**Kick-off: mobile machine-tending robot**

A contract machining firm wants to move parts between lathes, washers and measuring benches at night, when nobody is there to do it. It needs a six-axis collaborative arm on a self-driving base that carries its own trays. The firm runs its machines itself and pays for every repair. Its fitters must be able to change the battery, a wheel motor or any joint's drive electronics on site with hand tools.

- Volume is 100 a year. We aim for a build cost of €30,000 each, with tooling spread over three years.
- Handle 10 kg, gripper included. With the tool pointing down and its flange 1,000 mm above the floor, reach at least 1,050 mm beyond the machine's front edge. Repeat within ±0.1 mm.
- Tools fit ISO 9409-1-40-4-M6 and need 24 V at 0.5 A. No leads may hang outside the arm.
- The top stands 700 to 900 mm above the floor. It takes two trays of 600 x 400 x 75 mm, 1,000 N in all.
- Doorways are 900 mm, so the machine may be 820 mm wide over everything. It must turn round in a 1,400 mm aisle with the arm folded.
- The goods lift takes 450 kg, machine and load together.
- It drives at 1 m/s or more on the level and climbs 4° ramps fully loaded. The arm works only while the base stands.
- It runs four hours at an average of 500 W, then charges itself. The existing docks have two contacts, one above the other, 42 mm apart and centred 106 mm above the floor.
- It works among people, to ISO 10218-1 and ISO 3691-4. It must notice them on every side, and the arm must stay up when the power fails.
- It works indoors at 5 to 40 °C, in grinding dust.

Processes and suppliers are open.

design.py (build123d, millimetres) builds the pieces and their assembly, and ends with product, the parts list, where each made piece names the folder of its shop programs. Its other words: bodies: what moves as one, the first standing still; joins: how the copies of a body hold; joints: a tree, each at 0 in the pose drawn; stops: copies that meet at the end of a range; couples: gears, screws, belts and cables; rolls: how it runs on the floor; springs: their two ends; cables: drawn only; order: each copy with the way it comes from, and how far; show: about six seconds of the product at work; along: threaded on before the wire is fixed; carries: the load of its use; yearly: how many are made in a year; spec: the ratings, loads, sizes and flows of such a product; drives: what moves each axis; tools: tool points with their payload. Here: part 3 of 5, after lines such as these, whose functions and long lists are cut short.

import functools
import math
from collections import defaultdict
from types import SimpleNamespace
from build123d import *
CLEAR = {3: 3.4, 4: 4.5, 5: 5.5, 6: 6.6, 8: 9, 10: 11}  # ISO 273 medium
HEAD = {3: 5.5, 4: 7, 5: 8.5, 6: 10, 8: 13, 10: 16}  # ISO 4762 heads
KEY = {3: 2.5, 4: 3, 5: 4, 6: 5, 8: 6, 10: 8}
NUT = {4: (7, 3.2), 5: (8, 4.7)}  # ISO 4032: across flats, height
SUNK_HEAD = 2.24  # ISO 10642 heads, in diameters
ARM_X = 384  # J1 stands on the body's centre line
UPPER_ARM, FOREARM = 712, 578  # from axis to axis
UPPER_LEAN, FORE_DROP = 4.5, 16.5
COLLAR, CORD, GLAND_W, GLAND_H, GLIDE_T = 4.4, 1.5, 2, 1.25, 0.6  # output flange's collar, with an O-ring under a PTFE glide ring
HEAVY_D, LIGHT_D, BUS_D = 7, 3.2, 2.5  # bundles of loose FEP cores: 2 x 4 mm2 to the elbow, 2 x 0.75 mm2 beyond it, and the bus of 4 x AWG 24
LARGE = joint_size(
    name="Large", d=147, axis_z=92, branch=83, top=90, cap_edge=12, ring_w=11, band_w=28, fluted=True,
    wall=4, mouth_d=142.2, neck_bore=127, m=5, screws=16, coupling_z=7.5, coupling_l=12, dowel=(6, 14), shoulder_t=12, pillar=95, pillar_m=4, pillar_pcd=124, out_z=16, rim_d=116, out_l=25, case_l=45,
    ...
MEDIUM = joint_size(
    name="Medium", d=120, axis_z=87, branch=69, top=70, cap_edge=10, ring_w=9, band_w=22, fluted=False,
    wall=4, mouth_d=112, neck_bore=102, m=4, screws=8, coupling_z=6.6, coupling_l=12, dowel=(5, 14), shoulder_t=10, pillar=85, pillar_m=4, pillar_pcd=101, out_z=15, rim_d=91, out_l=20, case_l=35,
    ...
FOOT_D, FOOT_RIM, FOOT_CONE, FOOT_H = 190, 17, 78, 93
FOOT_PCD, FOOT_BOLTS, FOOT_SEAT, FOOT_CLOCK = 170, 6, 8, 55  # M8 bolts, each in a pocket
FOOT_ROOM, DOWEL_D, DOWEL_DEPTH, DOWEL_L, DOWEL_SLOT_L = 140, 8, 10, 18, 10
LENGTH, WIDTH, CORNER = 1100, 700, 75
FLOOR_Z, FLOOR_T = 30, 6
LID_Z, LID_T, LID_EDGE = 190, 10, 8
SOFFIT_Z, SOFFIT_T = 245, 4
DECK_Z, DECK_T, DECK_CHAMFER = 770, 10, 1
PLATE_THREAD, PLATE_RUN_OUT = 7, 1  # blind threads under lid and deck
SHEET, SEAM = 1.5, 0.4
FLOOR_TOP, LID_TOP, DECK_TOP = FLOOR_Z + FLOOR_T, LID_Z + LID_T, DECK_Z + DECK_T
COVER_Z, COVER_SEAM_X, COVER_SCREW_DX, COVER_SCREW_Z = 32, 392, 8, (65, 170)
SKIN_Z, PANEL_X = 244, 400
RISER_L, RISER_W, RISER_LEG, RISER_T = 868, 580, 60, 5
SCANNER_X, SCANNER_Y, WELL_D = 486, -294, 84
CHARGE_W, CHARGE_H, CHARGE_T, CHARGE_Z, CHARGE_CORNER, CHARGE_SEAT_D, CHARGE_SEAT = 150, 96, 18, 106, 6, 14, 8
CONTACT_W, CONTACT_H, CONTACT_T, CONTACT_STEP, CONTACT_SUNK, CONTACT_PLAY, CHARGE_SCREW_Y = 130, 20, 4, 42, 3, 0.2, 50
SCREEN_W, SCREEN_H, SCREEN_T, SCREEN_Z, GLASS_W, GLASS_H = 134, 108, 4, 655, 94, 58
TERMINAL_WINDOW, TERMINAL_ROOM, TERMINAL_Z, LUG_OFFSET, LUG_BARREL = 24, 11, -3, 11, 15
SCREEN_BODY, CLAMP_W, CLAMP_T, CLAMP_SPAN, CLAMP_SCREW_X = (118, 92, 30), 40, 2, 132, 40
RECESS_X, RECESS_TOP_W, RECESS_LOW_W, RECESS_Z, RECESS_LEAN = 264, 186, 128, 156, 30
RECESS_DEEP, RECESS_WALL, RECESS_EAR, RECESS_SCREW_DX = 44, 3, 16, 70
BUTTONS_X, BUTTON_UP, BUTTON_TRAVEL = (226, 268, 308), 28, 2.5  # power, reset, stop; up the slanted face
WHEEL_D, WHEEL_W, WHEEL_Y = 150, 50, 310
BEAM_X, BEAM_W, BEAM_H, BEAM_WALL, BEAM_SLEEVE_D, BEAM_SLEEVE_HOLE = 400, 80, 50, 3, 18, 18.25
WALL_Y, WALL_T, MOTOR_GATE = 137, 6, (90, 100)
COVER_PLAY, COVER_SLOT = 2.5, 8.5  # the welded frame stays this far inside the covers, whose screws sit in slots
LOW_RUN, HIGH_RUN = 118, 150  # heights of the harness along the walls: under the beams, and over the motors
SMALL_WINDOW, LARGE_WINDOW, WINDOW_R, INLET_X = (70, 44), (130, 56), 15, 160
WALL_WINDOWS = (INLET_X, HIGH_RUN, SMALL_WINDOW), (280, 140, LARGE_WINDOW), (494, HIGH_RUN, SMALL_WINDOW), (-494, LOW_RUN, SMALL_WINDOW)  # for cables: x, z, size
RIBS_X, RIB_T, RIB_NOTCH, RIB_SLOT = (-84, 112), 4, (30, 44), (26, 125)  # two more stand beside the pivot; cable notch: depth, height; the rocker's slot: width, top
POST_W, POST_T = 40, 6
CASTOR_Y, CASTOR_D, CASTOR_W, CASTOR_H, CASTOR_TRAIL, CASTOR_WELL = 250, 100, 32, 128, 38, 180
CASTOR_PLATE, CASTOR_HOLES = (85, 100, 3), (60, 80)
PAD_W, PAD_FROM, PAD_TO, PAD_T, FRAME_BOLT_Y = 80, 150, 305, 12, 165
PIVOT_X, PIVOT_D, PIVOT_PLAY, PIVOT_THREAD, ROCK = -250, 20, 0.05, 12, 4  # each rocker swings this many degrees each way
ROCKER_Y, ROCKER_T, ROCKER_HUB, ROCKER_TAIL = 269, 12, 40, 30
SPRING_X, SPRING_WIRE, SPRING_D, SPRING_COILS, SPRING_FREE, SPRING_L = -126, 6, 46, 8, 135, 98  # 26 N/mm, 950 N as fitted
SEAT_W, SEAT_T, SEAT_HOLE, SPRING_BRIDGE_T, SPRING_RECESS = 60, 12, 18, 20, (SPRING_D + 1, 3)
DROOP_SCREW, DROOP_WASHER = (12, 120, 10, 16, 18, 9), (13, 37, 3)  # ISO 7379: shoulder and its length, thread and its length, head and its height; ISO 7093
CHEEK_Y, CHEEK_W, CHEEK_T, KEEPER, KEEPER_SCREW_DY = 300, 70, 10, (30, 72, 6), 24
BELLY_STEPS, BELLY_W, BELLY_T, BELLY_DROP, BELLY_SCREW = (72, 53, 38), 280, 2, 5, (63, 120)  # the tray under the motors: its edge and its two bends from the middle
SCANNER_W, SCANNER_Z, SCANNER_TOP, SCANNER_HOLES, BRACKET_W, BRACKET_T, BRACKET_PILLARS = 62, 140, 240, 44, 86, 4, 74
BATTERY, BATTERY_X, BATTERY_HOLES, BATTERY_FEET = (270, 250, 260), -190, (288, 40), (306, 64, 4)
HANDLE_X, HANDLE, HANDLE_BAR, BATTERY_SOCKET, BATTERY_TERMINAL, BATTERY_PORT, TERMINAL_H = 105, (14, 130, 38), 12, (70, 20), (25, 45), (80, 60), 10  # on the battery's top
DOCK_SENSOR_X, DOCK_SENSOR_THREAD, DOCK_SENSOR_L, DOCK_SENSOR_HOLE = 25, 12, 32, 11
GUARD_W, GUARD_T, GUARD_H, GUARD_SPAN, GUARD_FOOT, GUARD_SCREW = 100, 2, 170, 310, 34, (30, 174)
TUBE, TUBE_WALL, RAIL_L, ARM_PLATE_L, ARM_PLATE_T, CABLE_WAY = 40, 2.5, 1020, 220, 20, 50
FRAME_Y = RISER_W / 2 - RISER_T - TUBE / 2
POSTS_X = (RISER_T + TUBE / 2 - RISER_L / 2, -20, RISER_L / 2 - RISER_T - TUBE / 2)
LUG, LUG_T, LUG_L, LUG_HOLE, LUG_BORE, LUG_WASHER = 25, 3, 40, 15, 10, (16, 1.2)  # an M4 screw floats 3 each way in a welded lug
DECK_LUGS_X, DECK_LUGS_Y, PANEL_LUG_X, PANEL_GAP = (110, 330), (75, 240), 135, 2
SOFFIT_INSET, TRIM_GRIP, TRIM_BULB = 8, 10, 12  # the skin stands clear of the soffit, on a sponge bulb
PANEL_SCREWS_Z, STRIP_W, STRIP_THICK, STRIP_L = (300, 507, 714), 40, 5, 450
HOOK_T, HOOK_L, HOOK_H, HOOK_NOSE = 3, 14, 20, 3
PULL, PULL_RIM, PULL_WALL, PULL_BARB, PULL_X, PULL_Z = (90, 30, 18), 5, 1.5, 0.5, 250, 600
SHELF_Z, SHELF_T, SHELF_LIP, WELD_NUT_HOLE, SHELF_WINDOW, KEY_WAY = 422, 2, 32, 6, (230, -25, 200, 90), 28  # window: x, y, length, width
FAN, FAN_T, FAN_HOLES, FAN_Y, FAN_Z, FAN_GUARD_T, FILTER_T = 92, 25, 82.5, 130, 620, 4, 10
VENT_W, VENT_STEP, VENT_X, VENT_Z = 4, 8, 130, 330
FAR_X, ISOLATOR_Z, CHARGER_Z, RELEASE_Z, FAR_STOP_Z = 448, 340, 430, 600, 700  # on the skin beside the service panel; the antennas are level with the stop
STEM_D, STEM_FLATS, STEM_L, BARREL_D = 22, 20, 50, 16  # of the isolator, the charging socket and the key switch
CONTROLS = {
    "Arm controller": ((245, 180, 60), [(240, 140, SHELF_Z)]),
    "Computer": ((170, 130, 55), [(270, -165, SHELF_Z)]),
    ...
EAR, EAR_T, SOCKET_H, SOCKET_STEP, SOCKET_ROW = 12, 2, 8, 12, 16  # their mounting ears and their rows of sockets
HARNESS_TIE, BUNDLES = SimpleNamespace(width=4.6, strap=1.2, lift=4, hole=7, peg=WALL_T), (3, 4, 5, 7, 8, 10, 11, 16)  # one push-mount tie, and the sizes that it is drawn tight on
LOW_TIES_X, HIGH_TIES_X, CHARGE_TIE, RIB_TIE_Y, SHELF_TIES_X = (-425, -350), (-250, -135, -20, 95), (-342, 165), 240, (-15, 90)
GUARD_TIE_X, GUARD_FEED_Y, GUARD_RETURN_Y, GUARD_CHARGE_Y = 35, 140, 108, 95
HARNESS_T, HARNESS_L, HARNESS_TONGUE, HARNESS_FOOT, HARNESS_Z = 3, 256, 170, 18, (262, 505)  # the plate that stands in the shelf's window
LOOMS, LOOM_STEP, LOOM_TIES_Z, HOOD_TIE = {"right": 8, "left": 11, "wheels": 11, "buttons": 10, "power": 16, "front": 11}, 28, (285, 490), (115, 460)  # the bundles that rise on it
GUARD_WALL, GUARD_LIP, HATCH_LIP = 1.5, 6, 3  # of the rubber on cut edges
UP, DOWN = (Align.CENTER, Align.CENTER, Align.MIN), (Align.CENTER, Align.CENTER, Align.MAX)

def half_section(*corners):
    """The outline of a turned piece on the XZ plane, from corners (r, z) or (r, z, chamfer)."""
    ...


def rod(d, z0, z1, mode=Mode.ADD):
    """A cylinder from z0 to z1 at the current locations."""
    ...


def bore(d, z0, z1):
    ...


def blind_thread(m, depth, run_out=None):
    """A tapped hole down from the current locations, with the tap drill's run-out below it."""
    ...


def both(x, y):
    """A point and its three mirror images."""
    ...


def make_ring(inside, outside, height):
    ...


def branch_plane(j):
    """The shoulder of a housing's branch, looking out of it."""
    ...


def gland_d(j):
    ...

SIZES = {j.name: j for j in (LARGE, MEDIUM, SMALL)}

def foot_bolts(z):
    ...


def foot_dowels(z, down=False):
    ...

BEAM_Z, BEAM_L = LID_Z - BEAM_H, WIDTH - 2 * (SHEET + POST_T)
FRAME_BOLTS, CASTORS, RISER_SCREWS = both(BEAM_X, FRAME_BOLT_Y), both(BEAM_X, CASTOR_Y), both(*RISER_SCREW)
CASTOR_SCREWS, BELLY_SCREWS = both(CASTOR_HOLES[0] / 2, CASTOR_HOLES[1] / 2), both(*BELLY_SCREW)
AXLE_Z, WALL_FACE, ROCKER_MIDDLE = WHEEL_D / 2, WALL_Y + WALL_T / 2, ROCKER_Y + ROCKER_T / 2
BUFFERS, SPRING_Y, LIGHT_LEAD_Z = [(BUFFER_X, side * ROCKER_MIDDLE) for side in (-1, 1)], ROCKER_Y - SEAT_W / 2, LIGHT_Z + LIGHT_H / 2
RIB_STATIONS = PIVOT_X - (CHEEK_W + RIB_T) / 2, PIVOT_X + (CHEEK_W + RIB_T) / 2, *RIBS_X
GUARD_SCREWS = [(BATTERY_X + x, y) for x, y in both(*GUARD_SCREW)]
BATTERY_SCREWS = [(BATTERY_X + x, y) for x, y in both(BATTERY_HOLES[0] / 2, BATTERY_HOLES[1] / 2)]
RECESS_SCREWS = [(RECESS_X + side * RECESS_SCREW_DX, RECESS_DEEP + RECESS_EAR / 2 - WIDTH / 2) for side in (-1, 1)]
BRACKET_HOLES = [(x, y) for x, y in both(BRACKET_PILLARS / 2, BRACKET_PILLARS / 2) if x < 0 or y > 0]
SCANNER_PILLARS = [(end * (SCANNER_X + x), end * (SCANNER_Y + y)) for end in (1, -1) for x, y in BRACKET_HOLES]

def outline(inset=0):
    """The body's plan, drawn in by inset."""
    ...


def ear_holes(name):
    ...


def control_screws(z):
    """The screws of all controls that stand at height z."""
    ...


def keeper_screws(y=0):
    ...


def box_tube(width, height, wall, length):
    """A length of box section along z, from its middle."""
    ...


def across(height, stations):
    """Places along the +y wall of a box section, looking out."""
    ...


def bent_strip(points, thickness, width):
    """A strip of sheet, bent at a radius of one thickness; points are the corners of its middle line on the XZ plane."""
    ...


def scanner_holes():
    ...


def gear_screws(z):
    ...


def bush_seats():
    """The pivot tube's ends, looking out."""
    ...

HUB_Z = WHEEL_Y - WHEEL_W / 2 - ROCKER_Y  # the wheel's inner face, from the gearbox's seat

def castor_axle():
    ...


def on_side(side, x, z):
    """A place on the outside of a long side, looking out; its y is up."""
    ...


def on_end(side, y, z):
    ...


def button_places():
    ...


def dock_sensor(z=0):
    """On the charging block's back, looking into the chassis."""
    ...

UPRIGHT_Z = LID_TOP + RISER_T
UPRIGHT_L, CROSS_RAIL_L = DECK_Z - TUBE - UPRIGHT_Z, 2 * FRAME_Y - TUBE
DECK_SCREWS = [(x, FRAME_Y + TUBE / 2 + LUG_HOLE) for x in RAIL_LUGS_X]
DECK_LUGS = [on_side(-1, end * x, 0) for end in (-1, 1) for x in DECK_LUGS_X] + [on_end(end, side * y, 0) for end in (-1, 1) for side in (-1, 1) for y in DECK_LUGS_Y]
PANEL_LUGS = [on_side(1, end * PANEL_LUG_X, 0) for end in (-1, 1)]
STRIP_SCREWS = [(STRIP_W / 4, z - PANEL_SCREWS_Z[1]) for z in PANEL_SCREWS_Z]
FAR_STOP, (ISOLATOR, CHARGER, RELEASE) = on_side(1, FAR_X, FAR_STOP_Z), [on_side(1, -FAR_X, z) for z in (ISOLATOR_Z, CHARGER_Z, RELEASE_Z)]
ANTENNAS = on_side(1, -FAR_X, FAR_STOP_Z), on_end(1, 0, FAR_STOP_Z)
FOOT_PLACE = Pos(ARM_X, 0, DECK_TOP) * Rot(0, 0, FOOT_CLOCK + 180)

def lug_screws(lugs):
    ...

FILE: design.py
def make_soffit_trim():
    """Pushed on round the soffit. Its sponge bulb, drawn squeezed, closes the gap to the skin and steadies the skin's lower edge, 3 mm each way"""
    edge = outline(SOFFIT_INSET).wire()
    with BuildPart() as trim:
        with BuildSketch(Plane(edge @ 0, x_dir=Vector(0, 0, 1).cross(edge % 0), z_dir=edge % 0)):
            with Locations((-GUARD_WALL, -GUARD_WALL)):
                Rectangle(TRIM_GRIP + GUARD_WALL, SOFFIT_T + 2 * GUARD_WALL, align=Align.MIN)
            with Locations((SHEET - SOFFIT_INSET + TRIM_BULB / 2, SOFFIT_T + TRIM_BULB / 2)):
                Circle(TRIM_BULB / 2)
                Circle(TRIM_BULB / 2 - GUARD_WALL, mode=Mode.SUBTRACT)
            Rectangle(TRIM_GRIP, SOFFIT_T, align=Align.MIN, mode=Mode.SUBTRACT)
        sweep(path=edge)
    return trim.part


def upright_tie():
    """On an upright's inner face, from its middle."""
    return across(TUBE, [FAR_STOP_Z - UPRIGHT_Z - UPRIGHT_L / 2])[0]


def make_upright():
    with BuildPart() as upright:
        add(box_tube(TUBE, TUBE, TUBE_WALL, UPRIGHT_L))
        with Locations(upright_tie()):
            bore(HARNESS_TIE.hole, -TUBE_WALL, 0)
    return upright.part


def make_long_rail():
    return box_tube(TUBE, TUBE, TUBE_WALL, RAIL_L)


def make_cross_rail():
    return box_tube(TUBE, TUBE, TUBE_WALL, CROSS_RAIL_L)


def foot_holes(places):
    """Places on the foot, in plan from J1's axis."""
    return [tuple((Rot(0, 0, FOOT_CLOCK + 180) * place).position)[:2] for place in places]


def make_arm_plate():
    """Carries the arm between the long rails"""
    with BuildPart() as plate:
        Box(ARM_PLATE_L, CROSS_RAIL_L, ARM_PLATE_T, align=UP)
        bore(CABLE_WAY, 0, ARM_PLATE_T)
        with Locations(*foot_holes(foot_bolts(0))):
            bore(8, 0, ARM_PLATE_T)
    return plate.part


def make_deck():
    with BuildPart() as deck:
        extrude(outline(), DECK_T)
        chamfer(deck.edges().group_by(Axis.Z)[-1], DECK_CHAMFER)
        with Locations((ARM_X, 0)):  # under the foot
            bore(CABLE_WAY, 0, DECK_T)
            with Locations(*foot_holes(foot_bolts(0))):
                bore(CLEAR[8], 0, DECK_T)
            with Locations(*foot_holes(foot_dowels(0))):
                bore(DOWEL_D, 0, DECK_T)
        with Locations(*[Pos(x, y) * Rot(180, 0, 0) for x, y in DECK_SCREWS + lug_screws(DECK_LUGS + PANEL_LUGS)]):  # from below
            blind_thread(4, PLATE_THREAD, PLATE_RUN_OUT)
    return deck.part


def fan_places():
    return [on_end(1, side * FAN_Y, FAN_Z) for side in (-1, 1)]


def fan_grille():
    """The slots and screw holes of one fan."""
    with BuildSketch() as grille:
        for k in range(-4, 5):
            with Locations((0, k * VENT_STEP)):
                SlotOverall(2 * round(math.sqrt((FAN / 2 - 4) ** 2 - (k * VENT_STEP) ** 2)), VENT_W)
        with GridLocations(FAN_HOLES, FAN_HOLES, 2, 2):
            Circle(CLEAR[4] / 2)
    return grille.sketch


def screen_cutout():
    with BuildSketch() as cutout:
        RectangleRounded(SCREEN_BODY[0] + 1, SCREEN_BODY[1] + 1, 2)
    return cutout.sketch


def flatted_stem(play=0):
    """Two flats keep a switch or a socket from turning in the skin."""
    with BuildSketch() as stem:
        Circle((STEM_D + play) / 2)
        Rectangle(STEM_FLATS + play, 2 * STEM_D, mode=Mode.INTERSECT)
    return stem.sketch


def make_cabinet_skin():
    """One sheet round the four corners, open on the far side."""
    with BuildPart() as skin:
        with BuildSketch(Plane.XY.offset(SKIN_Z)):
            add(outline())
            add(outline(SHEET), mode=Mode.SUBTRACT)
            with Locations((0, WIDTH / 2)):
                Rectangle(2 * PANEL_X, 10, mode=Mode.SUBTRACT)
        extrude(amount=DECK_Z - SKIN_Z)
        extrude(screen_cutout().moved(on_end(-1, 0, SCREEN_Z)), -2 * SHEET, mode=Mode.SUBTRACT)
        for place in fan_places():
            extrude(fan_grille().moved(place), -2 * SHEET, mode=Mode.SUBTRACT)
        for place in (ISOLATOR, CHARGER, RELEASE):
            extrude(flatted_stem(0.4).moved(place), -2 * SHEET, mode=Mode.SUBTRACT)
        for places, d in (([FAR_STOP], 22.4), (ANTENNAS, 19.4)):
            with Locations(*places):
                bore(d, -2 * SHEET, 1)
    return skin.part


def make_skin_lug():
    """A short angle, welded inside the skin or to the far rail, or screwed under the deck to back the service panel; its corner is the x axis"""
    with BuildPart() as lug:
        with BuildSketch(Plane.YZ):
            Polygon((0, 0), (LUG, 0), (LUG, LUG_T), (LUG_T, LUG_T), (LUG_T, LUG), (0, LUG), align=None)
        extrude(amount=LUG_L / 2, both=True)
        with Locations((0, LUG_HOLE)):
            bore(LUG_BORE, 0, LUG_T)
    return lug.part


def make_panel_strip():
    """Welded behind an edge of the skin, for the service panel's screws"""
    with BuildPart() as strip:
        Box(STRIP_W, STRIP_L, STRIP_THICK)
        with Locations(*STRIP_SCREWS):
            bore(5, -STRIP_THICK, STRIP_THICK)
    return strip.part


def panel_screws():
    return [(side * (PANEL_X - STRIP_W / 4), z) for side in (-1, 1) for z in PANEL_SCREWS_Z]


def pull_places():
    return [(side * PULL_X, PULL_Z) for side in (-1, 1)]


def make_service_panel():
    """With the air outlet. It hangs on two hooks until it is lifted off by its pulls; x along the body, y is the height"""
    with BuildPart() as panel:
        with BuildSketch():
            with Locations((0, SKIN_Z)):
                Rectangle(2 * (PANEL_X - PANEL_GAP), DECK_Z - HOOK_NOSE - 1 - SKIN_Z, align=(Align.CENTER, Align.MIN))
            with Locations(*panel_screws()):
                SlotOverall(COVER_SLOT, CLEAR[5], mode=Mode.SUBTRACT)
            with Locations(*pull_places()):
                RectangleRounded(PULL[0] + 0.2, PULL[1] + 0.2, 3, mode=Mode.SUBTRACT)
            with Locations((VENT_X, VENT_Z)):
                with GridLocations(90, VENT_STEP, 3, 8):
                    SlotOverall(80, VENT_W, mode=Mode.SUBTRACT)
        extrude(amount=SHEET)
    return panel.part


def make_panel_hook():
    """Welded to the service panel's back, it lies over the top of a panel strip; x points inward, y is up"""
    throat = STRIP_THICK + 0.5
    with BuildPart() as hook:
        with BuildSketch():
            Polygon((0, 0), (throat, 0), (throat + 1, -HOOK_NOSE), (HOOK_L, -HOOK_NOSE), (HOOK_L, HOOK_H), (0, HOOK_H), align=None)
        extrude(amount=HOOK_T / 2, both=True)
    return hook.part


def make_panel_pull():
    """A pocket for the fingers, with a barb on each long wall"""
    length, width, depth = PULL
    with BuildPart() as pull:
        with BuildSketch():
            RectangleRounded(length + 2 * PULL_RIM, width + 2 * PULL_RIM, 3 + PULL_RIM)
        extrude(amount=PULL_WALL)
        with BuildSketch():
            RectangleRounded(length, width, 3)
        extrude(amount=-depth)
        with BuildSketch(Plane.YZ):
            barb = width / 2 + 0.1 + PULL_BARB
            Polygon((-barb, -SHEET), (-width / 2, -SHEET - 4), (width / 2, -SHEET - 4), (barb, -SHEET), align=None)
        extrude(amount=length / 4, both=True)
        with BuildSketch(Plane.XY.offset(PULL_WALL)):
            RectangleRounded(length - 2 * PULL_WALL, width - 2 * PULL_WALL, 3 - PULL_WALL)
        extrude(amount=-depth, mode=Mode.SUBTRACT)
    return pull.part


def make_screen():
    with BuildPart() as screen:
        with BuildSketch():
            RectangleRounded(SCREEN_W, SCREEN_H, 3)
        extrude(amount=SCREEN_T)
        with Locations((0, 0, SCREEN_T - 1)):
            Box(GLASS_W, GLASS_H, 1, align=UP, mode=Mode.SUBTRACT)
        with BuildSketch():
            RectangleRounded(*SCREEN_BODY[:2], 2)
        extrude(amount=-SCREEN_BODY[2])
        with Locations((-CLAMP_SCREW_X, 0), (CLAMP_SCREW_X, 0)):
            bore(4, -SCREEN_BODY[2], 8 - SCREEN_BODY[2])
    return screen.part


def make_screen_glass():
    with BuildPart() as glass:
        with Locations((0, 0, SCREEN_T - 1)):
            Box(GLASS_W, GLASS_H, 0.8, align=UP)
    return glass.part


def clamp_line():
    back = -SCREEN_BODY[2] - CLAMP_T / 2
    return (-CLAMP_SPAN / 2, -SHEET), (-CLAMP_SPAN / 2, back), (CLAMP_SPAN / 2, back), (CLAMP_SPAN / 2, -SHEET)


def make_screen_clamp():
    """Its legs bear on the skin's inside"""
    with BuildPart() as clamp:
        add(bent_strip(clamp_line(), CLAMP_T, CLAMP_W))
        with Locations((-CLAMP_SCREW_X, 0), (CLAMP_SCREW_X, 0)):
            bore(CLEAR[4], -2 * SCREEN_BODY[2], 0)
    return clamp.part


def guard_line():
    leg, foot, top = GUARD_SPAN / 2, GUARD_SPAN / 2 + GUARD_FOOT, GUARD_H - GUARD_T / 2
    return (-foot, GUARD_T / 2), (-leg, GUARD_T / 2), (-leg, top), (leg, top), (leg, GUARD_T / 2), (foot, GUARD_T / 2)


GUARD_TIES = {  # from the battery's middle
    "feed": [(-GUARD_TIE_X, GUARD_FEED_Y)],
    "return": [(x, GUARD_RETURN_Y) for x in (-GUARD_TIE_X, GUARD_TIE_X)],
    "charger": [(x, BATTERY_PORT[1]) for x in (-GUARD_TIE_X, GUARD_TIE_X)],
    "charge": [(-BATTERY_TERMINAL[0], side * GUARD_CHARGE_Y) for side in (-1, 1)],
}


def make_battery_guard():
    """A bridge over the battery's terminals, to which its leads are tied; x across the body"""
    with BuildPart() as guard:
        add(bent_strip(guard_line(), GUARD_T, GUARD_W))
        with Locations(*both(*GUARD_SCREW[::-1])):
            bore(CLEAR[6], 0, GUARD_T)
        with Locations(*[(y, -x) for spots in GUARD_TIES.values() for x, y in spots]):
            bore(HARNESS_TIE.hole, GUARD_H - GUARD_T, GUARD_H)
    return guard.part


SHELF_L, SHELF_X = POSTS_X[2] - POSTS_X[1] + TUBE, (POSTS_X[1] + POSTS_X[2]) / 2
SHELF_PLACE = Pos(SHELF_X, 0, SHELF_Z) * Rot(0, 0, 90)


def shelf_line():
    side = (CROSS_RAIL_L - SHELF_T) / 2
    return (-side, -SHELF_LIP), (-side, -SHELF_T / 2), (side, -SHELF_T / 2), (side, -SHELF_LIP)


def on_shelf(points):
    return [(y, SHELF_X - x) for x, y in points]


def shelf_ties(side):
    """Under the shelf, in line with the runs on the harness plate's two faces: the battery's pair (1) and its signal leads (-1)."""
    bundle = LOOMS["power" if side > 0 else "right"]
    return [(x, SHELF_WINDOW[1] + side * ((HARNESS_T + bundle) / 2 + HARNESS_TIE.lift)) for x in SHELF_TIES_X]


def shelf_openings():
    """The cable window, the ties' holes, and the way for a key to the frame's bolts."""
    with BuildSketch() as openings:
        with Locations(*on_shelf([SHELF_WINDOW[:2]])):
            RectangleRounded(SHELF_WINDOW[3], SHELF_WINDOW[2], WINDOW_R)
        with Locations(*on_shelf(shelf_ties(1) + shelf_ties(-1))):
            Circle(HARNESS_TIE.hole / 2)
        with Locations(*on_shelf(FRAME_BOLTS[:2])):
            Circle(KEY_WAY / 2)
    return openings.sketch


def make_shelf():
    """Carries the controls; x across the body"""
    with BuildPart() as shelf:
        add(bent_strip(shelf_line(), SHELF_T, SHELF_L))
        extrude(shelf_openings(), -SHELF_T, mode=Mode.SUBTRACT)
        with Locations(*on_shelf(control_screws(SHELF_Z))):
            bore(WELD_NUT_HOLE, -SHELF_T, 0)
    return shelf.part


LOOM_TIES = {name: [((k - (len(LOOMS) - 1) / 2) * LOOM_STEP, z) for z in LOOM_TIES_Z] for k, name in enumerate(LOOMS)}
BATTERY_TIES, HOOD_TIES = [(0, LOOM_TIES_Z[0])], [(side * HOOD_TIE[0], HOOD_TIE[1]) for side in (1, -1)]


def make_harness_plate():
    """Its feet are welded to the shelf and its tongue hangs through the window. Every cable that rises to the controls is tied to it twice; x along the body, y is the height"""
    foot, arch, (low, top) = HARNESS_L / 2 - HARNESS_FOOT, SHELF_Z + GUARD_LIP, HARNESS_Z
    half = (HARNESS_TONGUE / 2, low), (HARNESS_TONGUE / 2, arch), (foot, arch), (foot, SHELF_Z), (HARNESS_L / 2, SHELF_Z), (HARNESS_L / 2, top)
    with BuildPart() as plate:
        with BuildSketch() as shape:
            Polygon(*half, *[(-x, z) for x, z in half[::-1]], align=None)
            fillet(shape.vertices().filter_by(lambda v: v.Y in HARNESS_Z), 6)
            with Locations(*BATTERY_TIES, *HOOD_TIES, *[spot for spots in LOOM_TIES.values() for spot in spots]):
                Circle(HARNESS_TIE.hole / 2, mode=Mode.SUBTRACT)
        extrude(amount=HARNESS_T / 2, both=True)
    return plate.part


def make_edge_guard(size, thickness, lip=GUARD_LIP, under=True):
    """A rubber channel round a cable window in a plate whose top is z = 0, or an angle if it has no lip underneath"""
    with BuildPart() as guard:
        for lap, low, height in [(0, -thickness, thickness), (lip, 0, GUARD_WALL)] + [(lip, -thickness - GUARD_WALL, GUARD_WALL)] * under:
            with BuildSketch(Plane.XY.offset(low)):
                for grow, mode in ((lap, Mode.ADD), (-GUARD_WALL, Mode.SUBTRACT)):
                    RectangleRounded(size[0] + 2 * grow, size[1] + 2 * grow, WINDOW_R + grow, mode=mode)
            extrude(amount=height)
    return guard.part


def make_grommet():
    """Closes the cable way under the foot and grips the arm's two cables, so that J1 twists them and not their plugs"""
    with BuildPart() as grommet:
        revolve(half_section((0, -20), (CABLE_WAY / 2 + 0.5, -20, 2), (CABLE_WAY / 2 + 0.5, 0), (CABLE_WAY / 2 + 5, 0), (CABLE_WAY / 2 + 5, 3, 1), (0, 3)), Axis.Z)
        for side, d in ((1, HEAVY_D), (-1, BUS_D)):
            with Locations((0, side * (d / 2 + 0.3))):
                bore(d, -20, 3)
    return grommet.part


# ---------------------------------------------------------------- bought electrics and fasteners
def sockets_of(name):
    """The places of a control's sockets in plan; the safety controller has two rows."""
    count, rows = int((CONTROLS[name][0][0] - 10) // SOCKET_STEP), (-SOCKET_ROW / 2, SOCKET_ROW / 2) if name == "Safety controller" else (0,)
    return [((k - (count - 1) / 2) * SOCKET_STEP, y) for y in rows for k in range(count)]


def make_control(name):
    """A cased unit with mounting ears, cooling ribs and keyed sockets on top."""
    length, width, height = CONTROLS[name][0]
    with BuildPart() as unit:
        with BuildSketch():
            RectangleRounded(length, width, 4)
        extrude(amount=height)
        with BuildSketch():
            RectangleRounded(length + 2 * EAR, width - 8, 3)
            with Locations(*ear_holes(name)):
                Circle(CLEAR[4] / 2, mode=Mode.SUBTRACT)
        extrude(amount=EAR_T)
        with Locations((0, 0, height)):
            with Locations(*sockets_of(name)):
                Box(SOCKET_STEP - 1.5, 14, SOCKET_H, align=UP)
            with Locations(*[(0, side * y) for side in (-1, 1) for y in range(SOCKET_ROW + 3, width // 2 - 3, 14)]):
                Box(length - 16, 5, 3, align=DOWN, mode=Mode.SUBTRACT)
    return unit.part


def make_battery():
    with BuildPart() as battery:
        with BuildSketch():
            RectangleRounded(*BATTERY[:2], 10)
        extrude(amount=BATTERY[2])
        with Locations((0, 0, BATTERY[2])):
            with Locations(*both(*BATTERY_TERMINAL), BATTERY_PORT):
                rod(20, 0, TERMINAL_H)  # load and charge terminals, and the plug-in charger's port
            with Locations(*[(BATTERY_SOCKET[0], side * BATTERY_SOCKET[1]) for side in (-1, 1)]):
                Box(14, 14, SOCKET_H, align=UP)  # bus and enable sockets
            with GridLocations(2 * HANDLE_X, 1, 2, 1):
                Box(*HANDLE, align=UP)
                Box(HANDLE[0], HANDLE[1] - 2 * HANDLE_BAR, HANDLE[2] - HANDLE_BAR, align=UP, mode=Mode.SUBTRACT)
        Box(*BATTERY_FEET, align=UP)
        with GridLocations(*BATTERY_HOLES, 2, 2):
            bore(CLEAR[6], 0, BATTERY_FEET[2])
    return battery.part


def make_fan():
    with BuildPart() as fan:
        with BuildSketch():
            RectangleRounded(FAN, FAN, 5)
            Circle(FAN / 2 - 2, mode=Mode.SUBTRACT)
            Circle(FAN / 5)
            with PolarLocations(FAN / 3, 7):
                Rectangle(FAN / 3, 3)
            with GridLocations(FAN_HOLES, FAN_HOLES, 2, 2):
                Circle(CLEAR[4] / 2, mode=Mode.SUBTRACT)
        extrude(amount=-FAN_T)
    return fan.part


def make_fan_guard(thickness=FAN_GUARD_T):
    with BuildPart() as guard:
        with BuildSketch():
            RectangleRounded(FAN, FAN, 5)
            add(fan_grille(), mode=Mode.SUBTRACT)
        extrude(amount=-thickness)
    return guard.part


def make_fan_filter():
    """The cassette that holds the mat."""
    return make_fan_guard(FILTER_T)


def make_antenna():
    with BuildPart() as antenna:
        rod(45, 0, 11)
        fillet(antenna.edges().sort_by(Axis.Z)[-1], 5)
        rod(19, -14, 0)
    return antenna.part


def make_isolator():
    with BuildPart() as isolator:
        rod(40, 0, 5)
        with Locations((0, 0, 5)):
            Box(10, 36, 12, align=UP)
        extrude(flatted_stem(), -STEM_L)
    return isolator.part


def make_charging_socket():
    """With its cap on."""
    with BuildPart() as socket:
        rod(36, 0, 4)
        rod(32, 4, 16)
        fillet(socket.edges().sort_by(Axis.Z)[-1], 3)
        extrude(flatted_stem(), -STEM_L)
    return socket.part


def make_key_switch():
    with BuildPart() as body:
        rod(29, 0, 6)
        chamfer(body.edges().sort_by(Axis.Z)[-1], 1.5)
        extrude(flatted_stem(), -STEM_L)
        bore(BARREL_D + 0.2, -20, 6)
    return body.part


def make_key_barrel():
    """Without its key, which the supervisor keeps."""
    with BuildPart() as barrel:
        rod(BARREL_D, -19.8, 6)
        Box(2, 8, 12, mode=Mode.SUBTRACT)
    return barrel.part


def make_cap_screw(m, length):
    """ISO 4762."""
    with BuildPart() as screw:
        revolve(half_section((0, -length), (m / 2, -length, 0.1 * m), (m / 2, 0), (HEAD[m] / 2, 0), (HEAD[m] / 2, m, 0.1 * m), (0, m)), Axis.Z)
        with BuildSketch(Plane.XY.offset(m)):
            RegularPolygon(KEY[m] / 2, 6, major_radius=False)
        extrude(amount=-0.55 * m, mode=Mode.SUBTRACT)
    return screw.part


def make_washer_screw(m, length):
    """An ISO 4762 head on a captive wide washer."""
    with BuildPart() as screw:
        with Locations((0, 0, LUG_WASHER[1])):
            add(make_cap_screw(m, length))
        rod(LUG_WASHER[0], 0, LUG_WASHER[1])
    return screw.part


def make_sunk_screw(m, length):
    """ISO 10642."""
    with BuildPart() as screw:
        revolve(half_section((0, -length), (m / 2, -length, 0.1 * m), (m / 2, -0.62 * m), (SUNK_HEAD * m / 2, 0), (0, 0)), Axis.Z)
        with BuildSketch():
            RegularPolygon(0.3 * m, 6, major_radius=False)
        extrude(amount=-0.44 * m, mode=Mode.SUBTRACT)
    return screw.part


def make_nut(m):
    """ISO 4032."""
    across, height = NUT[m]
    with BuildPart() as nut:
        with BuildSketch():
            RegularPolygon(across / 2, 6, major_radius=False)
            Circle(m / 2, mode=Mode.SUBTRACT)
        extrude(amount=height)
    return nut.part


def make_dowel(d, length):
    """ISO 2338, m6."""
    with BuildPart() as dowel:
        rod(d, 0, length)
        chamfer(dowel.edges().filter_by(GeomType.CIRCLE), d / 10)
    return dowel.part


def make_o_ring(name):
    """It stands still in its gland, and presses the glide ring outward."""
    with BuildPart() as ring:
        Torus((gland_d(SIZES[name]) + CORD) / 2, CORD / 2)
    return ring.part


def make_glide_ring(name):
    """The PTFE band that slides in the housing's bore."""
    j = SIZES[name]
    return make_ring(j.mouth_d - 2 * GLIDE_T, j.mouth_d, GLAND_W - 0.1)


# ---------------------------------------------------------------- where the copies stand, and how they go together
PLACES, BODIES, JOINS, JOINTS, COUPLES, DRIVES, STOPS, CABLES = defaultdict(list), defaultdict(list, chassis=[]), [], [], [], [], [], []
SPRINGS, RUNS = [], {}
X, Y, Z = Vector(1, 0, 0), Vector(0, 1, 0), Vector(0, 0, 1)


def fit(name, place=Location(), body="chassis"):
    """Places a copy on a body and gives its name."""
    PLACES[name].append(place)
    BODIES[body].append(f"{name}-{len(PLACES[name])}")
    return BODIES[body][-1]


def copies(name, piece):
    return [place * piece for place in PLACES[name]]


def numbers(vector):
    return [round(v, 4) + 0 for v in vector]


def point(place, x=0, y=0, z=0):
    return (place * Pos(x, y, z)).position


def outward(place):
    return Plane(place).z_dir


def put(what, way=None, travel=None, **more):
    step = {"put": [what] if isinstance(what, str) else list(what), **more}
    return step if way is None else {**step, "from": numbers(way), "travel": travel}


def aside(name, steps, way=None, travel=None, **more):
    """What is built aside, and then put in as one."""
    return [{"group": name, "steps": steps}, put("@" + name, way, travel, **more)]


def screw_in(name, places, body="chassis", beyond=10):
    """Screws, one step for each direction."""
    by_way = defaultdict(list)
    for place in places:
        by_way[tuple(numbers(outward(place)))].append(fit(name, place, body))
    return [put(screws, way, int(name.rpartition("x")[2]) + beyond) for way, screws in by_way.items()]


def join(how, one, *others):
    JOINS.extend([one, other, how] for other in others)


def dowel(sizes, place, into, body="chassis"):
    """Presses a dowel in; place is its inner end, looking out."""
    copy = fit("Dowel {}x{}".format(*sizes), place, body)
    join("press", into, copy)
    return put(copy, outward(place), sizes[1] + 5)


def hinge(name, on, moves, place, span=None, **more):
    JOINTS.append({"name": name, "type": "hinge", "on": on, "moves": moves, "at": numbers(place.position), "axis": numbers(outward(place)), **({"range": span} if span else {}), **more})


def at(points, z, down=False):
    return [Pos(x, y, z) * Rot(180 * down, 0, 0) for x, y in points]


def tie_run(name, bundle, holders, spots, out, along):
    """Presses the ties of one straight run of the harness into their holders, and notes the run's middle line."""
    places = [Location(Plane(spot, x_dir=along.cross(out), z_dir=out)) for spot in spots]
    ties = [fit(f"Harness tie {bundle}", place) for place in places]
    for k, tie in enumerate(ties):
        join("press", holders[k % len(holders)], tie)
    RUNS[name] = bundle, [place * Pos(0, 0, HARNESS_TIE.lift + bundle / 2) for place in places]
    return put(ties, out, 10)


# ---- the chassis
def spring_foot(side):
    """The floor of the recess in a rocker's seat."""
    return Pos(SPRING_X, side * SPRING_Y, AXLE_Z - SPRING_RECESS[1])


def dress_side(side, wall, rear_rib, posts):
    """The edge guards and the ties on one side of the coated frame."""
    out, inner, loom = side * Y, side * (WALL_FACE - WALL_T), LOOMS["left" if side > 0 else "right"]
    guards = [fit("Window guard {}".format(*size), on_side(side, x, z) * Pos(0, 0, WALL_FACE - WIDTH / 2)) for x, z, size in WALL_WINDOWS]
    return [put(guards, in_place="wound"),
            tie_run(("low", side), loom, [wall], [(x, side * WALL_FACE, LOW_RUN) for x in LOW_TIES_X], out, X),
            tie_run(("high", side), loom, [wall], [(x, side * WALL_FACE, HIGH_RUN) for x in HIGH_TIES_X], out, X),
            tie_run(("front", side), 4 if side > 0 else 10, [wall], [(BEAM_X, inner, LOW_RUN)], -out, -X),
            tie_run(("hatch", side), 7, [wall], [(CHARGE_TIE[0], inner, CHARGE_TIE[1])], -out, Z),
            tie_run(("rib", side), 3, [rear_rib], [(RIB_STATIONS[0] - RIB_T / 2, side * RIB_TIE_Y, HIGH_RUN)], -X, -out),
            *[tie_run(("post", side, end), 3, [post], [(end * COVER_SEAM_X, side * (WIDTH / 2 - SHEET - POST_T), LIGHT_LEAD_Z)], -out, -end * X) for end, post in posts.items()]]

def build_chassis_frame():
    """MAG welded in a jig."""
    floor = fit("Floor plate", Pos(0, 0, FLOOR_Z))
    walls, ribs, posts = {side: fit("Long wall", Pos(0, side * WALL_Y + WALL_T / 2, FLOOR_TOP) * Rot(90, 0, 0)) for side in (-1, 1)}, {}, defaultdict(dict)
    join("weld", floor, *walls.values())
    steps = [put(floor), put(walls.values(), Z, 20)]
    for side, wall in walls.items():
        ribs[side] = [fit("Side rib", Location(Plane((x, side * WALL_FACE, FLOOR_TOP), x_dir=side * Y, z_dir=side * X))) for x in RIB_STATIONS]
        cheek = fit("Pivot cheek", on_side(side, PIVOT_X, FLOOR_TOP) * Pos(0, 0, CHEEK_Y - WIDTH / 2))
        bridge = fit("Spring bridge", spring_foot(side) * Pos(0, 0, SPRING_L + SPRING_BRIDGE_T - SPRING_RECESS[1]) * Rot(180, 0, 0))
        join("weld", floor, *ribs[side])
        join("weld", wall, *ribs[side])
        join("weld", cheek, *ribs[side][:2])
        join("weld", bridge, *ribs[side][1:3])
        steps += [put(ribs[side], Z, 20), put(cheek, side * Y, 50), put(bridge, Z, 30)]
    for end, name in ((1, "front beam"), (-1, "rear beam")):
        beam = fit("Cross beam", Pos(end * BEAM_X, 0, BEAM_Z + BEAM_H / 2) * Rot(90, 0, 0))
        pads = [fit("Castor pad", Pos(end * BEAM_X, side * CASTOR_Y, CASTOR_H) * Rot(0, 0, 180 * (side < 0))) for side in (-1, 1)]
        sleeves = [fit("Beam sleeve", Pos(end * BEAM_X, side * FRAME_BOLT_Y, BEAM_Z)) for side in (-1, 1)]
        join("weld", beam, *pads, *sleeves, *walls.values())
        steps += aside(name, [put(beam), put(pads, -Z, 20), put(sleeves, Z, 55)], Z, 60)
        for side in (-1, 1):
            post = posts[side][end] = fit("Cover post", on_side(side, end * COVER_SEAM_X, FLOOR_TOP) * Pos(0, 0, -SHEET - POST_T))
            join("weld", post, beam, floor)
            steps.append(put(post, side * Y, 20))
    return [*aside("chassis frame", steps), *[step for side in (-1, 1) for step in dress_side(side, walls[side], ribs[side][0], posts[side])]]


def build_castor(k, x, y):
    place, fork, wheel = Pos(x, y, CASTOR_H), f"castor fork {k}", f"castor wheel {k}"
    hinge(f"castor swivel {k}", "chassis", fork, place)
    hinge(f"castor roll {k}", fork, wheel, place * castor_axle() * Rot(180, 0, 0))
    return [put([fit("Castor plate", place), fit("Castor fork", place, fork), fit("Castor wheel", place, wheel)], -Z, 110),
            *screw_in("Screw M8x12", [place * p for p in at(CASTOR_SCREWS, -CASTOR_PLATE[2], True)])]


def drive_place(side):
    """The gearbox's seat, looking out."""
    return on_side(side, 0, AXLE_Z) * Pos(0, 0, ROCKER_Y - WIDTH / 2)


def build_rocker(side, name, buffer):
    """The body stands on its four castors. Each drive wheel hangs on a rocker, whose spring presses it down with about 550 N whatever the load;
    it rises and drops 17 mm, and so stays down at the crest and the foot of a ramp of 4 degrees."""
    place, foot, rocker, roll, out = drive_place(side), spring_foot(side), f"{name} carrier", f"{name} wheel", side * Y
    pivot, head = Pos(PIVOT_X, side * (WALL_FACE + CHEEK_Y) / 2, AXLE_Z) * Rot(-90, 0, 0), foot * Pos(0, 0, SPRING_L - DROOP_SCREW[1])
    carrier = fit("Wheel carrier", Pos(0, side * ROCKER_MIDDLE + ROCKER_T / 2, AXLE_Z) * Rot(90, 0, 0), rocker)
    tube, seat = fit("Pivot tube", pivot, rocker), fit("Spring seat", foot * Pos(0, 0, SPRING_RECESS[1] - SEAT_T), rocker)
    bushes, spring, stop = [fit("Pivot bush", pivot * end, rocker) for end in bush_seats()], fit("Wheel spring", foot), fit("Droop washer", head)
    motor, axle, washer = fit("Gearmotor", place, rocker), fit("Gearmotor shaft", place, roll), place * Pos(0, 0, HUB_Z + WHEEL_W - 8)
    join("weld", carrier, tube, seat)
    join("press", tube, *bushes)
    unit = [put(carrier), put(tube, -out, 40), put(seat, -out, 20), put(bushes[0], Y, 25), put(bushes[1], -Y, 25),
            put([motor, axle], -out, 90), *screw_in("Screw M5x20", [place * p for p in gear_screws(ROCKER_T)], rocker),
            put(fit("Wheel", place * Pos(0, 0, HUB_Z), roll), out, 50), put(fit("Axle washer", washer, roll), out, 15), *screw_in("Screw M8x20", [washer * Pos(0, 0, 4)], roll), put(spring, Z, 20)]
    cheek = on_side(side, PIVOT_X, AXLE_Z) * Pos(0, 0, CHEEK_Y + CHEEK_T - WIDTH / 2)
    pin = [put(fit("Pivot pin", cheek)), put(fit("Pin keeper", cheek), out, 10), *screw_in("Screw M8x16", [cheek * Pos(0, 0, KEEPER[2])])]
    hinge(f"{name} suspension", "chassis", rocker, pivot, [-ROCK, ROCK])
    STOPS.extend([{"joint": f"{name} suspension", "at": -ROCK, "between": [carrier, buffer]}, {"joint": f"{name} suspension", "at": ROCK, "between": [seat, stop]}])
    SPRINGS.append({"copy": spring, "from": [rocker, numbers(foot.position)], "to": ["chassis", numbers(point(foot, z=SPRING_L))]})
    hinge(roll, rocker, roll, Pos(0, side * WHEEL_Y, AXLE_Z) * Rot(-90, 0, 0))
    DRIVES.append({"joint": roll, "by": [motor, axle], "rated": 24, "peak": 70, "speed": 917, "brake": True})  # 1.2 m/s
    droop = [put(fit("Droop screw", head * Rot(180, 0, 0))), put(stop, Z, 140)]
    return [*aside(f"{name} rocker", unit, -Z, 145), *aside(f"{name} pin", pin, out, 220), *screw_in("Screw M8x16", [cheek * p for p in at(keeper_screws(), KEEPER[2])]),
            *aside(f"{name} droop stop", droop, -Z, 160)]


def build_controls(z):
    units = [fit(name, Pos(place)) for name, (_, places) in CONTROLS.items() for place in places if place[2] == z]
    return [put(units, Z, 160), *screw_in("Screw M4x8", at(control_screws(z), z + EAR_T), beyond=160)]


def build_button(name, kind, place, wall):
    """A push button through a wall. It has its own spring and latch; a stop button's twist to release is left out"""
    unit = [fit(kind, place), fit(kind + " head", place, name)]
    JOINTS.append({"name": name, "type": "slide", "on": "chassis", "moves": name, "at": numbers(place.position), "axis": numbers(-outward(place)), "range": [0, BUTTON_TRAVEL], "holds_by": unit})
    return [put(unit, outward(place), 50), put(fit("Panel nut M22" if kind == "Stop button" else "Panel nut M19", place * Pos(0, 0, -wall)), -outward(place), 45)]


def build_lid(buffers):
    recess = Pos(RECESS_X, -WIDTH / 2)
    lid, guard, steps = fit("Chassis lid", Pos(0, 0, LID_Z)), fit("Hatch guard", Pos(0, 0, LID_TOP)), [put(fit("Button recess", recess))]
    join("glue", lid, guard)  # self-adhesive
    for place, kind in zip(button_places(), ("Power button", "Reset button", "Stop button")):
        steps += build_button(kind.lower(), kind, recess * place, RECESS_WALL)
    steps = [put(lid), *aside("buttons", steps, path=[[0, -70, 0]]), *screw_in("Screw M4x8", at(RECESS_SCREWS, LID_Z - 4, True)),
             put([fit("Scanner pillar", p) for p in at(SCANNER_PILLARS, LID_Z, True)] + buffers, -Z, 20), put(guard, Z, 20)]
    for k, turn in enumerate((Rot(0, 0, 0), Rot(0, 0, 180)), 1):
        place = turn * Pos(SCANNER_X, SCANNER_Y, SCANNER_Z)
        scanner = [put(fit("Scanner bracket", place)), put([fit("Scanner", place), fit("Scanner window", place)], Z, 20), *screw_in("Screw M4x10", [place * p for p in at(scanner_holes(), -BRACKET_T, True)])]
        steps += [*aside(f"scanner {k}", scanner, -Z, 110), *screw_in("Screw M3x8", [place * p for p in at(BRACKET_HOLES, -BRACKET_T, True)])]
    return aside("lid", steps, Z, 160)


def build_battery_guard():
    guard, top = fit("Battery guard", Pos(BATTERY_X, 0, LID_TOP) * Rot(0, 0, 90)), LID_TOP + GUARD_H
    spots = lambda name, z: [(BATTERY_X + x, y, z) for x, y in GUARD_TIES[name]]
    ties = [tie_run("feed", 8, [guard], spots("feed", top - GUARD_T), -Z, -X), tie_run("return", 8, [guard], spots("return", top), Z, X), tie_run("charger", 10, [guard], spots("charger", top), Z, X),
            *[tie_run(("charge", side), 7, [guard], [spot], -Z, -side * Y) for side, spot in zip((-1, 1), spots("charge", top - GUARD_T))]]
    return [*aside("battery guard", [put(guard), *ties], Z, 120), *screw_in("Screw M6x10", at(GUARD_SCREWS, LID_TOP + GUARD_T))]


def build_chassis():
    buffers = [fit("Buffer", p) for p in at(BUFFERS, LID_Z, True)]
    steps = [*build_chassis_frame(), *[step for k, spot in enumerate(CASTORS, 1) for step in build_castor(k, *spot)], *build_rocker(1, "left", buffers[1]), *build_rocker(-1, "right", buffers[0]),
             put(fit("Belly plate", Pos(0, 0, FLOOR_Z)), -Z, 20), *screw_in("Screw M4x6", at(BELLY_SCREWS, FLOOR_Z - BELLY_T, True))]
    return [*steps, *build_controls(FLOOR_TOP), put(fit("Battery", Pos(BATTERY_X, 0, FLOOR_TOP)), Z, 170), *screw_in("Screw M6x10", at(BATTERY_SCREWS, FLOOR_TOP + BATTERY_FEET[2]), beyond=270),
            *build_lid(buffers), *build_battery_guard()]


def cable_lug(side):
    """Under the upper (1) or the lower (-1) charging plate."""
    return on_end(-1, 0, CHARGE_Z + side * CONTACT_STEP / 2) * Pos(0, 0, TERMINAL_Z - NUT[5][1])


def build_charging_block():
    """The current goes from plate to screw to lug through joints of metal only."""
    block, back = on_end(-1, 0, CHARGE_Z), Rot(180, 0, 0)
    steps, terminals = [put(fit("Charging block", block))], []
    for side in (-1, 1):
        face, lug = block * Pos(0, side * CONTACT_STEP / 2, CHARGE_T - CONTACT_SUNK + CONTACT_T), cable_lug(side)
        plate = [put(fit("Charging plate", face * Pos(0, 0, -CONTACT_T))), *screw_in("Brass screw M5x35", [face]), put(fit("Brass nut M5", face * Pos(0, 0, -CONTACT_T) * back), X, 35)]
        steps += [*aside(f"charging plate {side}", plate, -X, 40), *screw_in("Brass screw M5x16", [face * Pos(x, 0) for x in (-CHARGE_SCREW_Y, CHARGE_SCREW_Y)])]
        terminals += [put(fit(name, place), X, 20) for name, place in (("Brass nut M5", lug), ("Cable lug", lug), ("Brass nut M5", lug * Pos(0, 0, -1) * back))]
    spots = [block * Pos(x, 0) for x in (-CHARGE_SCREW_Y, CHARGE_SCREW_Y)]
    terminals.append(put(fit("Dock sensor", block * dock_sensor(DOCK_SENSOR_THREAD - 1)), X, 20))
    return [*aside("charging block", steps, -X, 20), *screw_in("Screw M5x20", [p * Pos(0, 0, CHARGE_T - CHARGE_SEAT) for p in spots]),
            put([fit("Nut M5", p * Pos(0, 0, -SHEET) * back) for p in spots], X, 15), *terminals]


def build_covers():
    steps = []
    for end, name, turn in ((1, "End cover", Rot(0, 0, 0)), (-1, "Dock end cover", Rot(0, 0, 180))):
        cover, bumper = fit(name, turn), fit("Bumper", turn)
        join("glue", cover, bumper)
        parts = [put(cover), put(bumper, end * X, 170)]
        for side, flip in ((-end, Rot(0, 0, 0)), (end, Rot(180, 0, 0))):
            place = turn * Pos(0, 0, LIGHT_LEAD_Z) * flip
            strip, lens, way = fit("LED strip", place), fit("Light lens", place), Vector(end, side, 0).normalized()
            join("glue", cover, strip, lens)
            parts += [put(strip, way, 20), put(lens, way, 20)]
        steps += aside(name.lower(), parts + (build_charging_block() if end < 0 else []), end * X, 170)
    for side, name in ((-1, "Button side cover"), (1, "Side cover")):
        steps.append(put(fit(name, on_side(side, 0, 0) * Pos(0, 0, -SHEET)), side * Y, 40))
        steps += screw_in("Cover screw M5x8", [on_side(side, end * COVER_SEAM_X + dx, z) for end in (-1, 1) for dx in (-COVER_SCREW_DX, COVER_SCREW_DX) for z in COVER_SCREW_Z])
    return steps


# ---- the cabinet
def dress_cabinet(shelf, plate, uprights):
    """The trim, the edge guard and the ties on the coated frame. The first two are strips, pushed on round their edges."""
    face = lambda side, spots: [(SHELF_WINDOW[0] + x, SHELF_WINDOW[1] + side * HARNESS_T / 2, z) for x, z in spots]
    posts = lambda side, stations: [(x, side * (FRAME_Y - TUBE / 2), FAR_STOP_Z) for x in stations]
    return [put([fit("Soffit trim", Pos(0, 0, SOFFIT_Z)), fit("Edge guard", Pos(*SHELF_WINDOW[:2], SHELF_Z))], in_place="wound"),
            *[tie_run(name, LOOMS[name], [plate], face(-1, spots), -Y, Z) for name, spots in LOOM_TIES.items()],
            tie_run("fuses", LOOMS["power"], [plate], face(1, BATTERY_TIES), Y, -Z), tie_run("hood", 8, [plate], face(1, HOOD_TIES), Y, -X),
            *[tie_run(("shelf", side), LOOMS[name], [shelf], [(x, y, SHELF_Z - SHELF_T) for x, y in shelf_ties(side)], -Z, X) for side, name in ((1, "power"), (-1, "right"))],
            tie_run("screen", 5, uprights[-1], posts(-1, POSTS_X[:2]), Y, X), tie_run("key", 7, uprights[1], posts(1, POSTS_X[:2]), -Y, X), tie_run("far stop", 4, uprights[1][2:], posts(1, POSTS_X[2:]), -Y, -X)]


def build_cabinet_frame():
    """MAG welded in a jig."""
    longs = [fit("Long riser", Rot(0, 0, turn) * Pos(0, -RISER_W / 2, LID_TOP)) for turn in (0, 180)]
    shorts = [fit("Short riser", Rot(0, 0, turn) * Pos(0, -RISER_L / 2, LID_TOP)) for turn in (90, 270)]
    steps, uprights, rails, soffit = [put(longs[0]), put(shorts, Y, 20), put(longs[1], Y, 20)], {}, [], fit("Soffit", Pos(0, 0, SOFFIT_Z))
    shelf, nuts = fit("Shelf", SHELF_PLACE), [fit("Weld nut", p) for p in at(control_screws(SHELF_Z), SHELF_Z - SHELF_T)]
    plate = fit("Harness plate", Pos(*SHELF_WINDOW[:2]) * Rot(90, 0, 0))
    join("weld", shelf, *nuts, plate)  # the nuts by projection welds
    for side, riser_copy in zip((-1, 1), longs):
        uprights[side] = [fit("Upright", Pos(x, side * FRAME_Y, UPRIGHT_Z + UPRIGHT_L / 2) * Rot(0, 0, 180 * (side > 0))) for x in POSTS_X]
        rails.append(fit("Long rail", Pos(0, side * FRAME_Y, DECK_Z - TUBE / 2) * Rot(90, 90, 0)))
        join("weld", riser_copy, *shorts, *uprights[side], soffit)
        join("weld", rails[-1], *uprights[side])
        join("weld", shelf, *uprights[side][1:])
        steps.append(put(uprights[side], Z, 60))
    tops = [fit("Cross rail", Pos(x, 0, DECK_Z - TUBE / 2) * Rot(90, 0, 0)) for x in POSTS_X[:2]] + [fit("Arm plate", Pos(ARM_X, 0, DECK_Z - ARM_PLATE_T))]
    join("weld", soffit, *shorts)
    for rail in rails:
        join("weld", rail, *tops)
    lugs = [fit("Rail lug", Pos(x, y - LUG_HOLE, DECK_Z) * Rot(0, 180, 0)) for x, y in DECK_SCREWS]
    join("weld", rails[1], *lugs)
    steps += [put(soffit, Z, 500), *aside("shelf", [put(shelf), put(nuts, -Z, 10), put(plate, Z, 170)], X, 500), put(rails, Z, 20), put(tops, Z, 50), put(lugs, Y, 20)]
    return [*aside("cabinet frame", steps, Z, 200), *screw_in("Screw M10x80", at(FRAME_BOLTS, UPRIGHT_Z), beyond=60),
            *[put([fit("Screw M8x16", p) for p in at(RISER_SCREWS, UPRIGHT_Z) if side * p.position.Y > 0], path=[[0, 0, 70], [0, side * 120, 0]]) for side in (-1, 1)],
            *dress_cabinet(shelf, plate, uprights)]


def build_hood():
    """Deck and skin are screwed together and fitted out on the bench, where every screw is in the open. The skin is set flush with the deck's edge before its screws are tightened."""
    skin, inside = fit("Cabinet skin"), Pos(0, 0, -SHEET) * Rot(-90, 0, 0)
    high, backing = ([Pos(0, 0, DECK_Z) * place * inside * Rot(0, 180, 0) for place in places] for places in (DECK_LUGS, PANEL_LUGS))
    lugs = [fit("Skin lug", place) for place in high]
    strips = [fit("Panel strip", on_side(1, end * PANEL_X, PANEL_SCREWS_Z[1]) * Pos(0, 0, -SHEET - STRIP_THICK / 2) * Rot(0, 0, 180 * (end < 0))) for end in (-1, 1)]
    deck, dowels = fit("Deck", Pos(0, 0, DECK_Z)), [fit("Dowel", FOOT_PLACE * place) for place in foot_dowels(1 - DECK_T)]
    join("weld", skin, *lugs, *strips)  # short stitches inside, before coating
    join("press", deck, *dowels)
    steps = [put(deck), put(dowels, Z, 20), *aside("skin", [put(skin), put(lugs, Z, 40), put(strips, -Y, 20)], -Z, 30),
             put([fit("Skin lug", place) for place in backing], -Z, 40), *screw_in("Washer screw M4x10", [place * Pos(0, LUG_HOLE, LUG_T) for place in high + backing], beyond=540)]

    screen = on_end(-1, 0, SCREEN_Z)
    steps += [put([fit("Screen", screen), fit("Screen glass", screen)], -X, 40), put(fit("Screen clamp", screen), X, 40),
              *screw_in("Screw M4x8", [screen * p for p in at([(-CLAMP_SCREW_X, 0), (CLAMP_SCREW_X, 0)], -SCREEN_BODY[2] - CLAMP_T, True)])]
    for place in fan_places():
        corners = both(FAN_HOLES / 2, FAN_HOLES / 2)
        steps += [put(fit("Fan filter", place * Pos(0, 0, FILTER_T)), X, 20), *screw_in("Cover screw M4x45", [place * p for p in at(corners, FILTER_T)]),
                  put(fit("Fan", place * Pos(0, 0, -SHEET)), -X, 45), put(fit("Fan guard", place * Pos(0, 0, -SHEET - FAN_T)), -X, 20),
                  put([fit("Nut M4", place * p) for p in at(corners, -SHEET - FAN_T - FAN_GUARD_T, True)], -X, 10)]
    release = [fit("Key switch", RELEASE), fit("Key switch barrel", RELEASE, "brake release key")]
    hinge("brake release key", "chassis", "brake release key", RELEASE, [-90, 0], holds_by=release)
    for unit, nut, place in ((fit("Isolator", ISOLATOR), "M22", ISOLATOR), (fit("Charging socket", CHARGER), "M22", CHARGER), (release, "M22", RELEASE), *[(fit("Antenna", p), "M19", p) for p in ANTENNAS]):
        steps += [put(unit, outward(place), 55), put(fit(f"Panel nut {nut}", place * Pos(0, 0, -SHEET)), -outward(place), 55)]
    return deck, aside("hood", [*steps, *build_button("far stop button", "Stop button", FAR_STOP, SHEET)], Z, 560)


def build_cabinet():
    """The hood drops over the soffit's trim, and is held down by the foot's six bolts and by four screws just inside the service opening."""
    steps = [*build_cabinet_frame(), *build_controls(SHELF_Z)]
    (deck, hood), grommet = build_hood(), fit("Grommet", J1 * Pos(0, 0, -FOOT_H))
    join("press", deck, grommet)
    return [*steps, *hood, put([fit("Washer screw M4x10", p) for p in at(DECK_SCREWS, DECK_Z - LUG_T, True)], path=[[0, 0, -55], [0, 100, 0]]), put(grommet, Z, 30)]


def build_service_panel():
    side, strip_top = on_side(1, 0, 0), PANEL_SCREWS_Z[1] + STRIP_L / 2
    panel, pulls = fit("Service panel", side * Pos(0, 0, -SHEET)), [fit("Panel pull", side * Pos(x, z)) for x, z in pull_places()]
    hooks = [fit("Panel hook", side * Pos(end * (PANEL_X - STRIP_W / 4), strip_top, -SHEET) * Rot(0, 90, 0)) for end in (-1, 1)]
    join("weld", panel, *hooks)
    join("snap", panel, *pulls)
    return [*aside("service panel", [put(panel), put(hooks, -Y, 20), put(pulls, Y, 25)], path=[[0, 0, HOOK_NOSE + 0.5], [0, 60, 0]]),
            *screw_in("Cover screw M5x8", [side * Pos(x, z) for x, z in panel_screws()])]


# ---- the arm
def frame(origin, along, branch):
    return Location(Plane(origin, x_dir=branch, z_dir=along))


def neck(j, housing):
    return housing * branch_plane(j).location


UPPER_WAY = Vector(math.sin(math.radians(UPPER_LEAN)), 0, math.cos(math.radians(UPPER_LEAN)))
FORE_WAY = Vector(-math.cos(math.radians(FORE_DROP)), 0, -math.sin(math.radians(FORE_DROP)))
ELBOW_BEND = 90 + UPPER_LEAN + FORE_DROP
J1 = frame((ARM_X, 0, DECK_TOP + FOOT_H), Z, Y)
J2 = frame(neck(LARGE, J1).position, Y, UPPER_WAY)
J3 = frame(point(J2, UPPER_ARM, 0, LARGE.axis_z - MEDIUM.axis_z), Y, -UPPER_WAY)
ELBOW = frame(J3.position, Y, FORE_WAY)
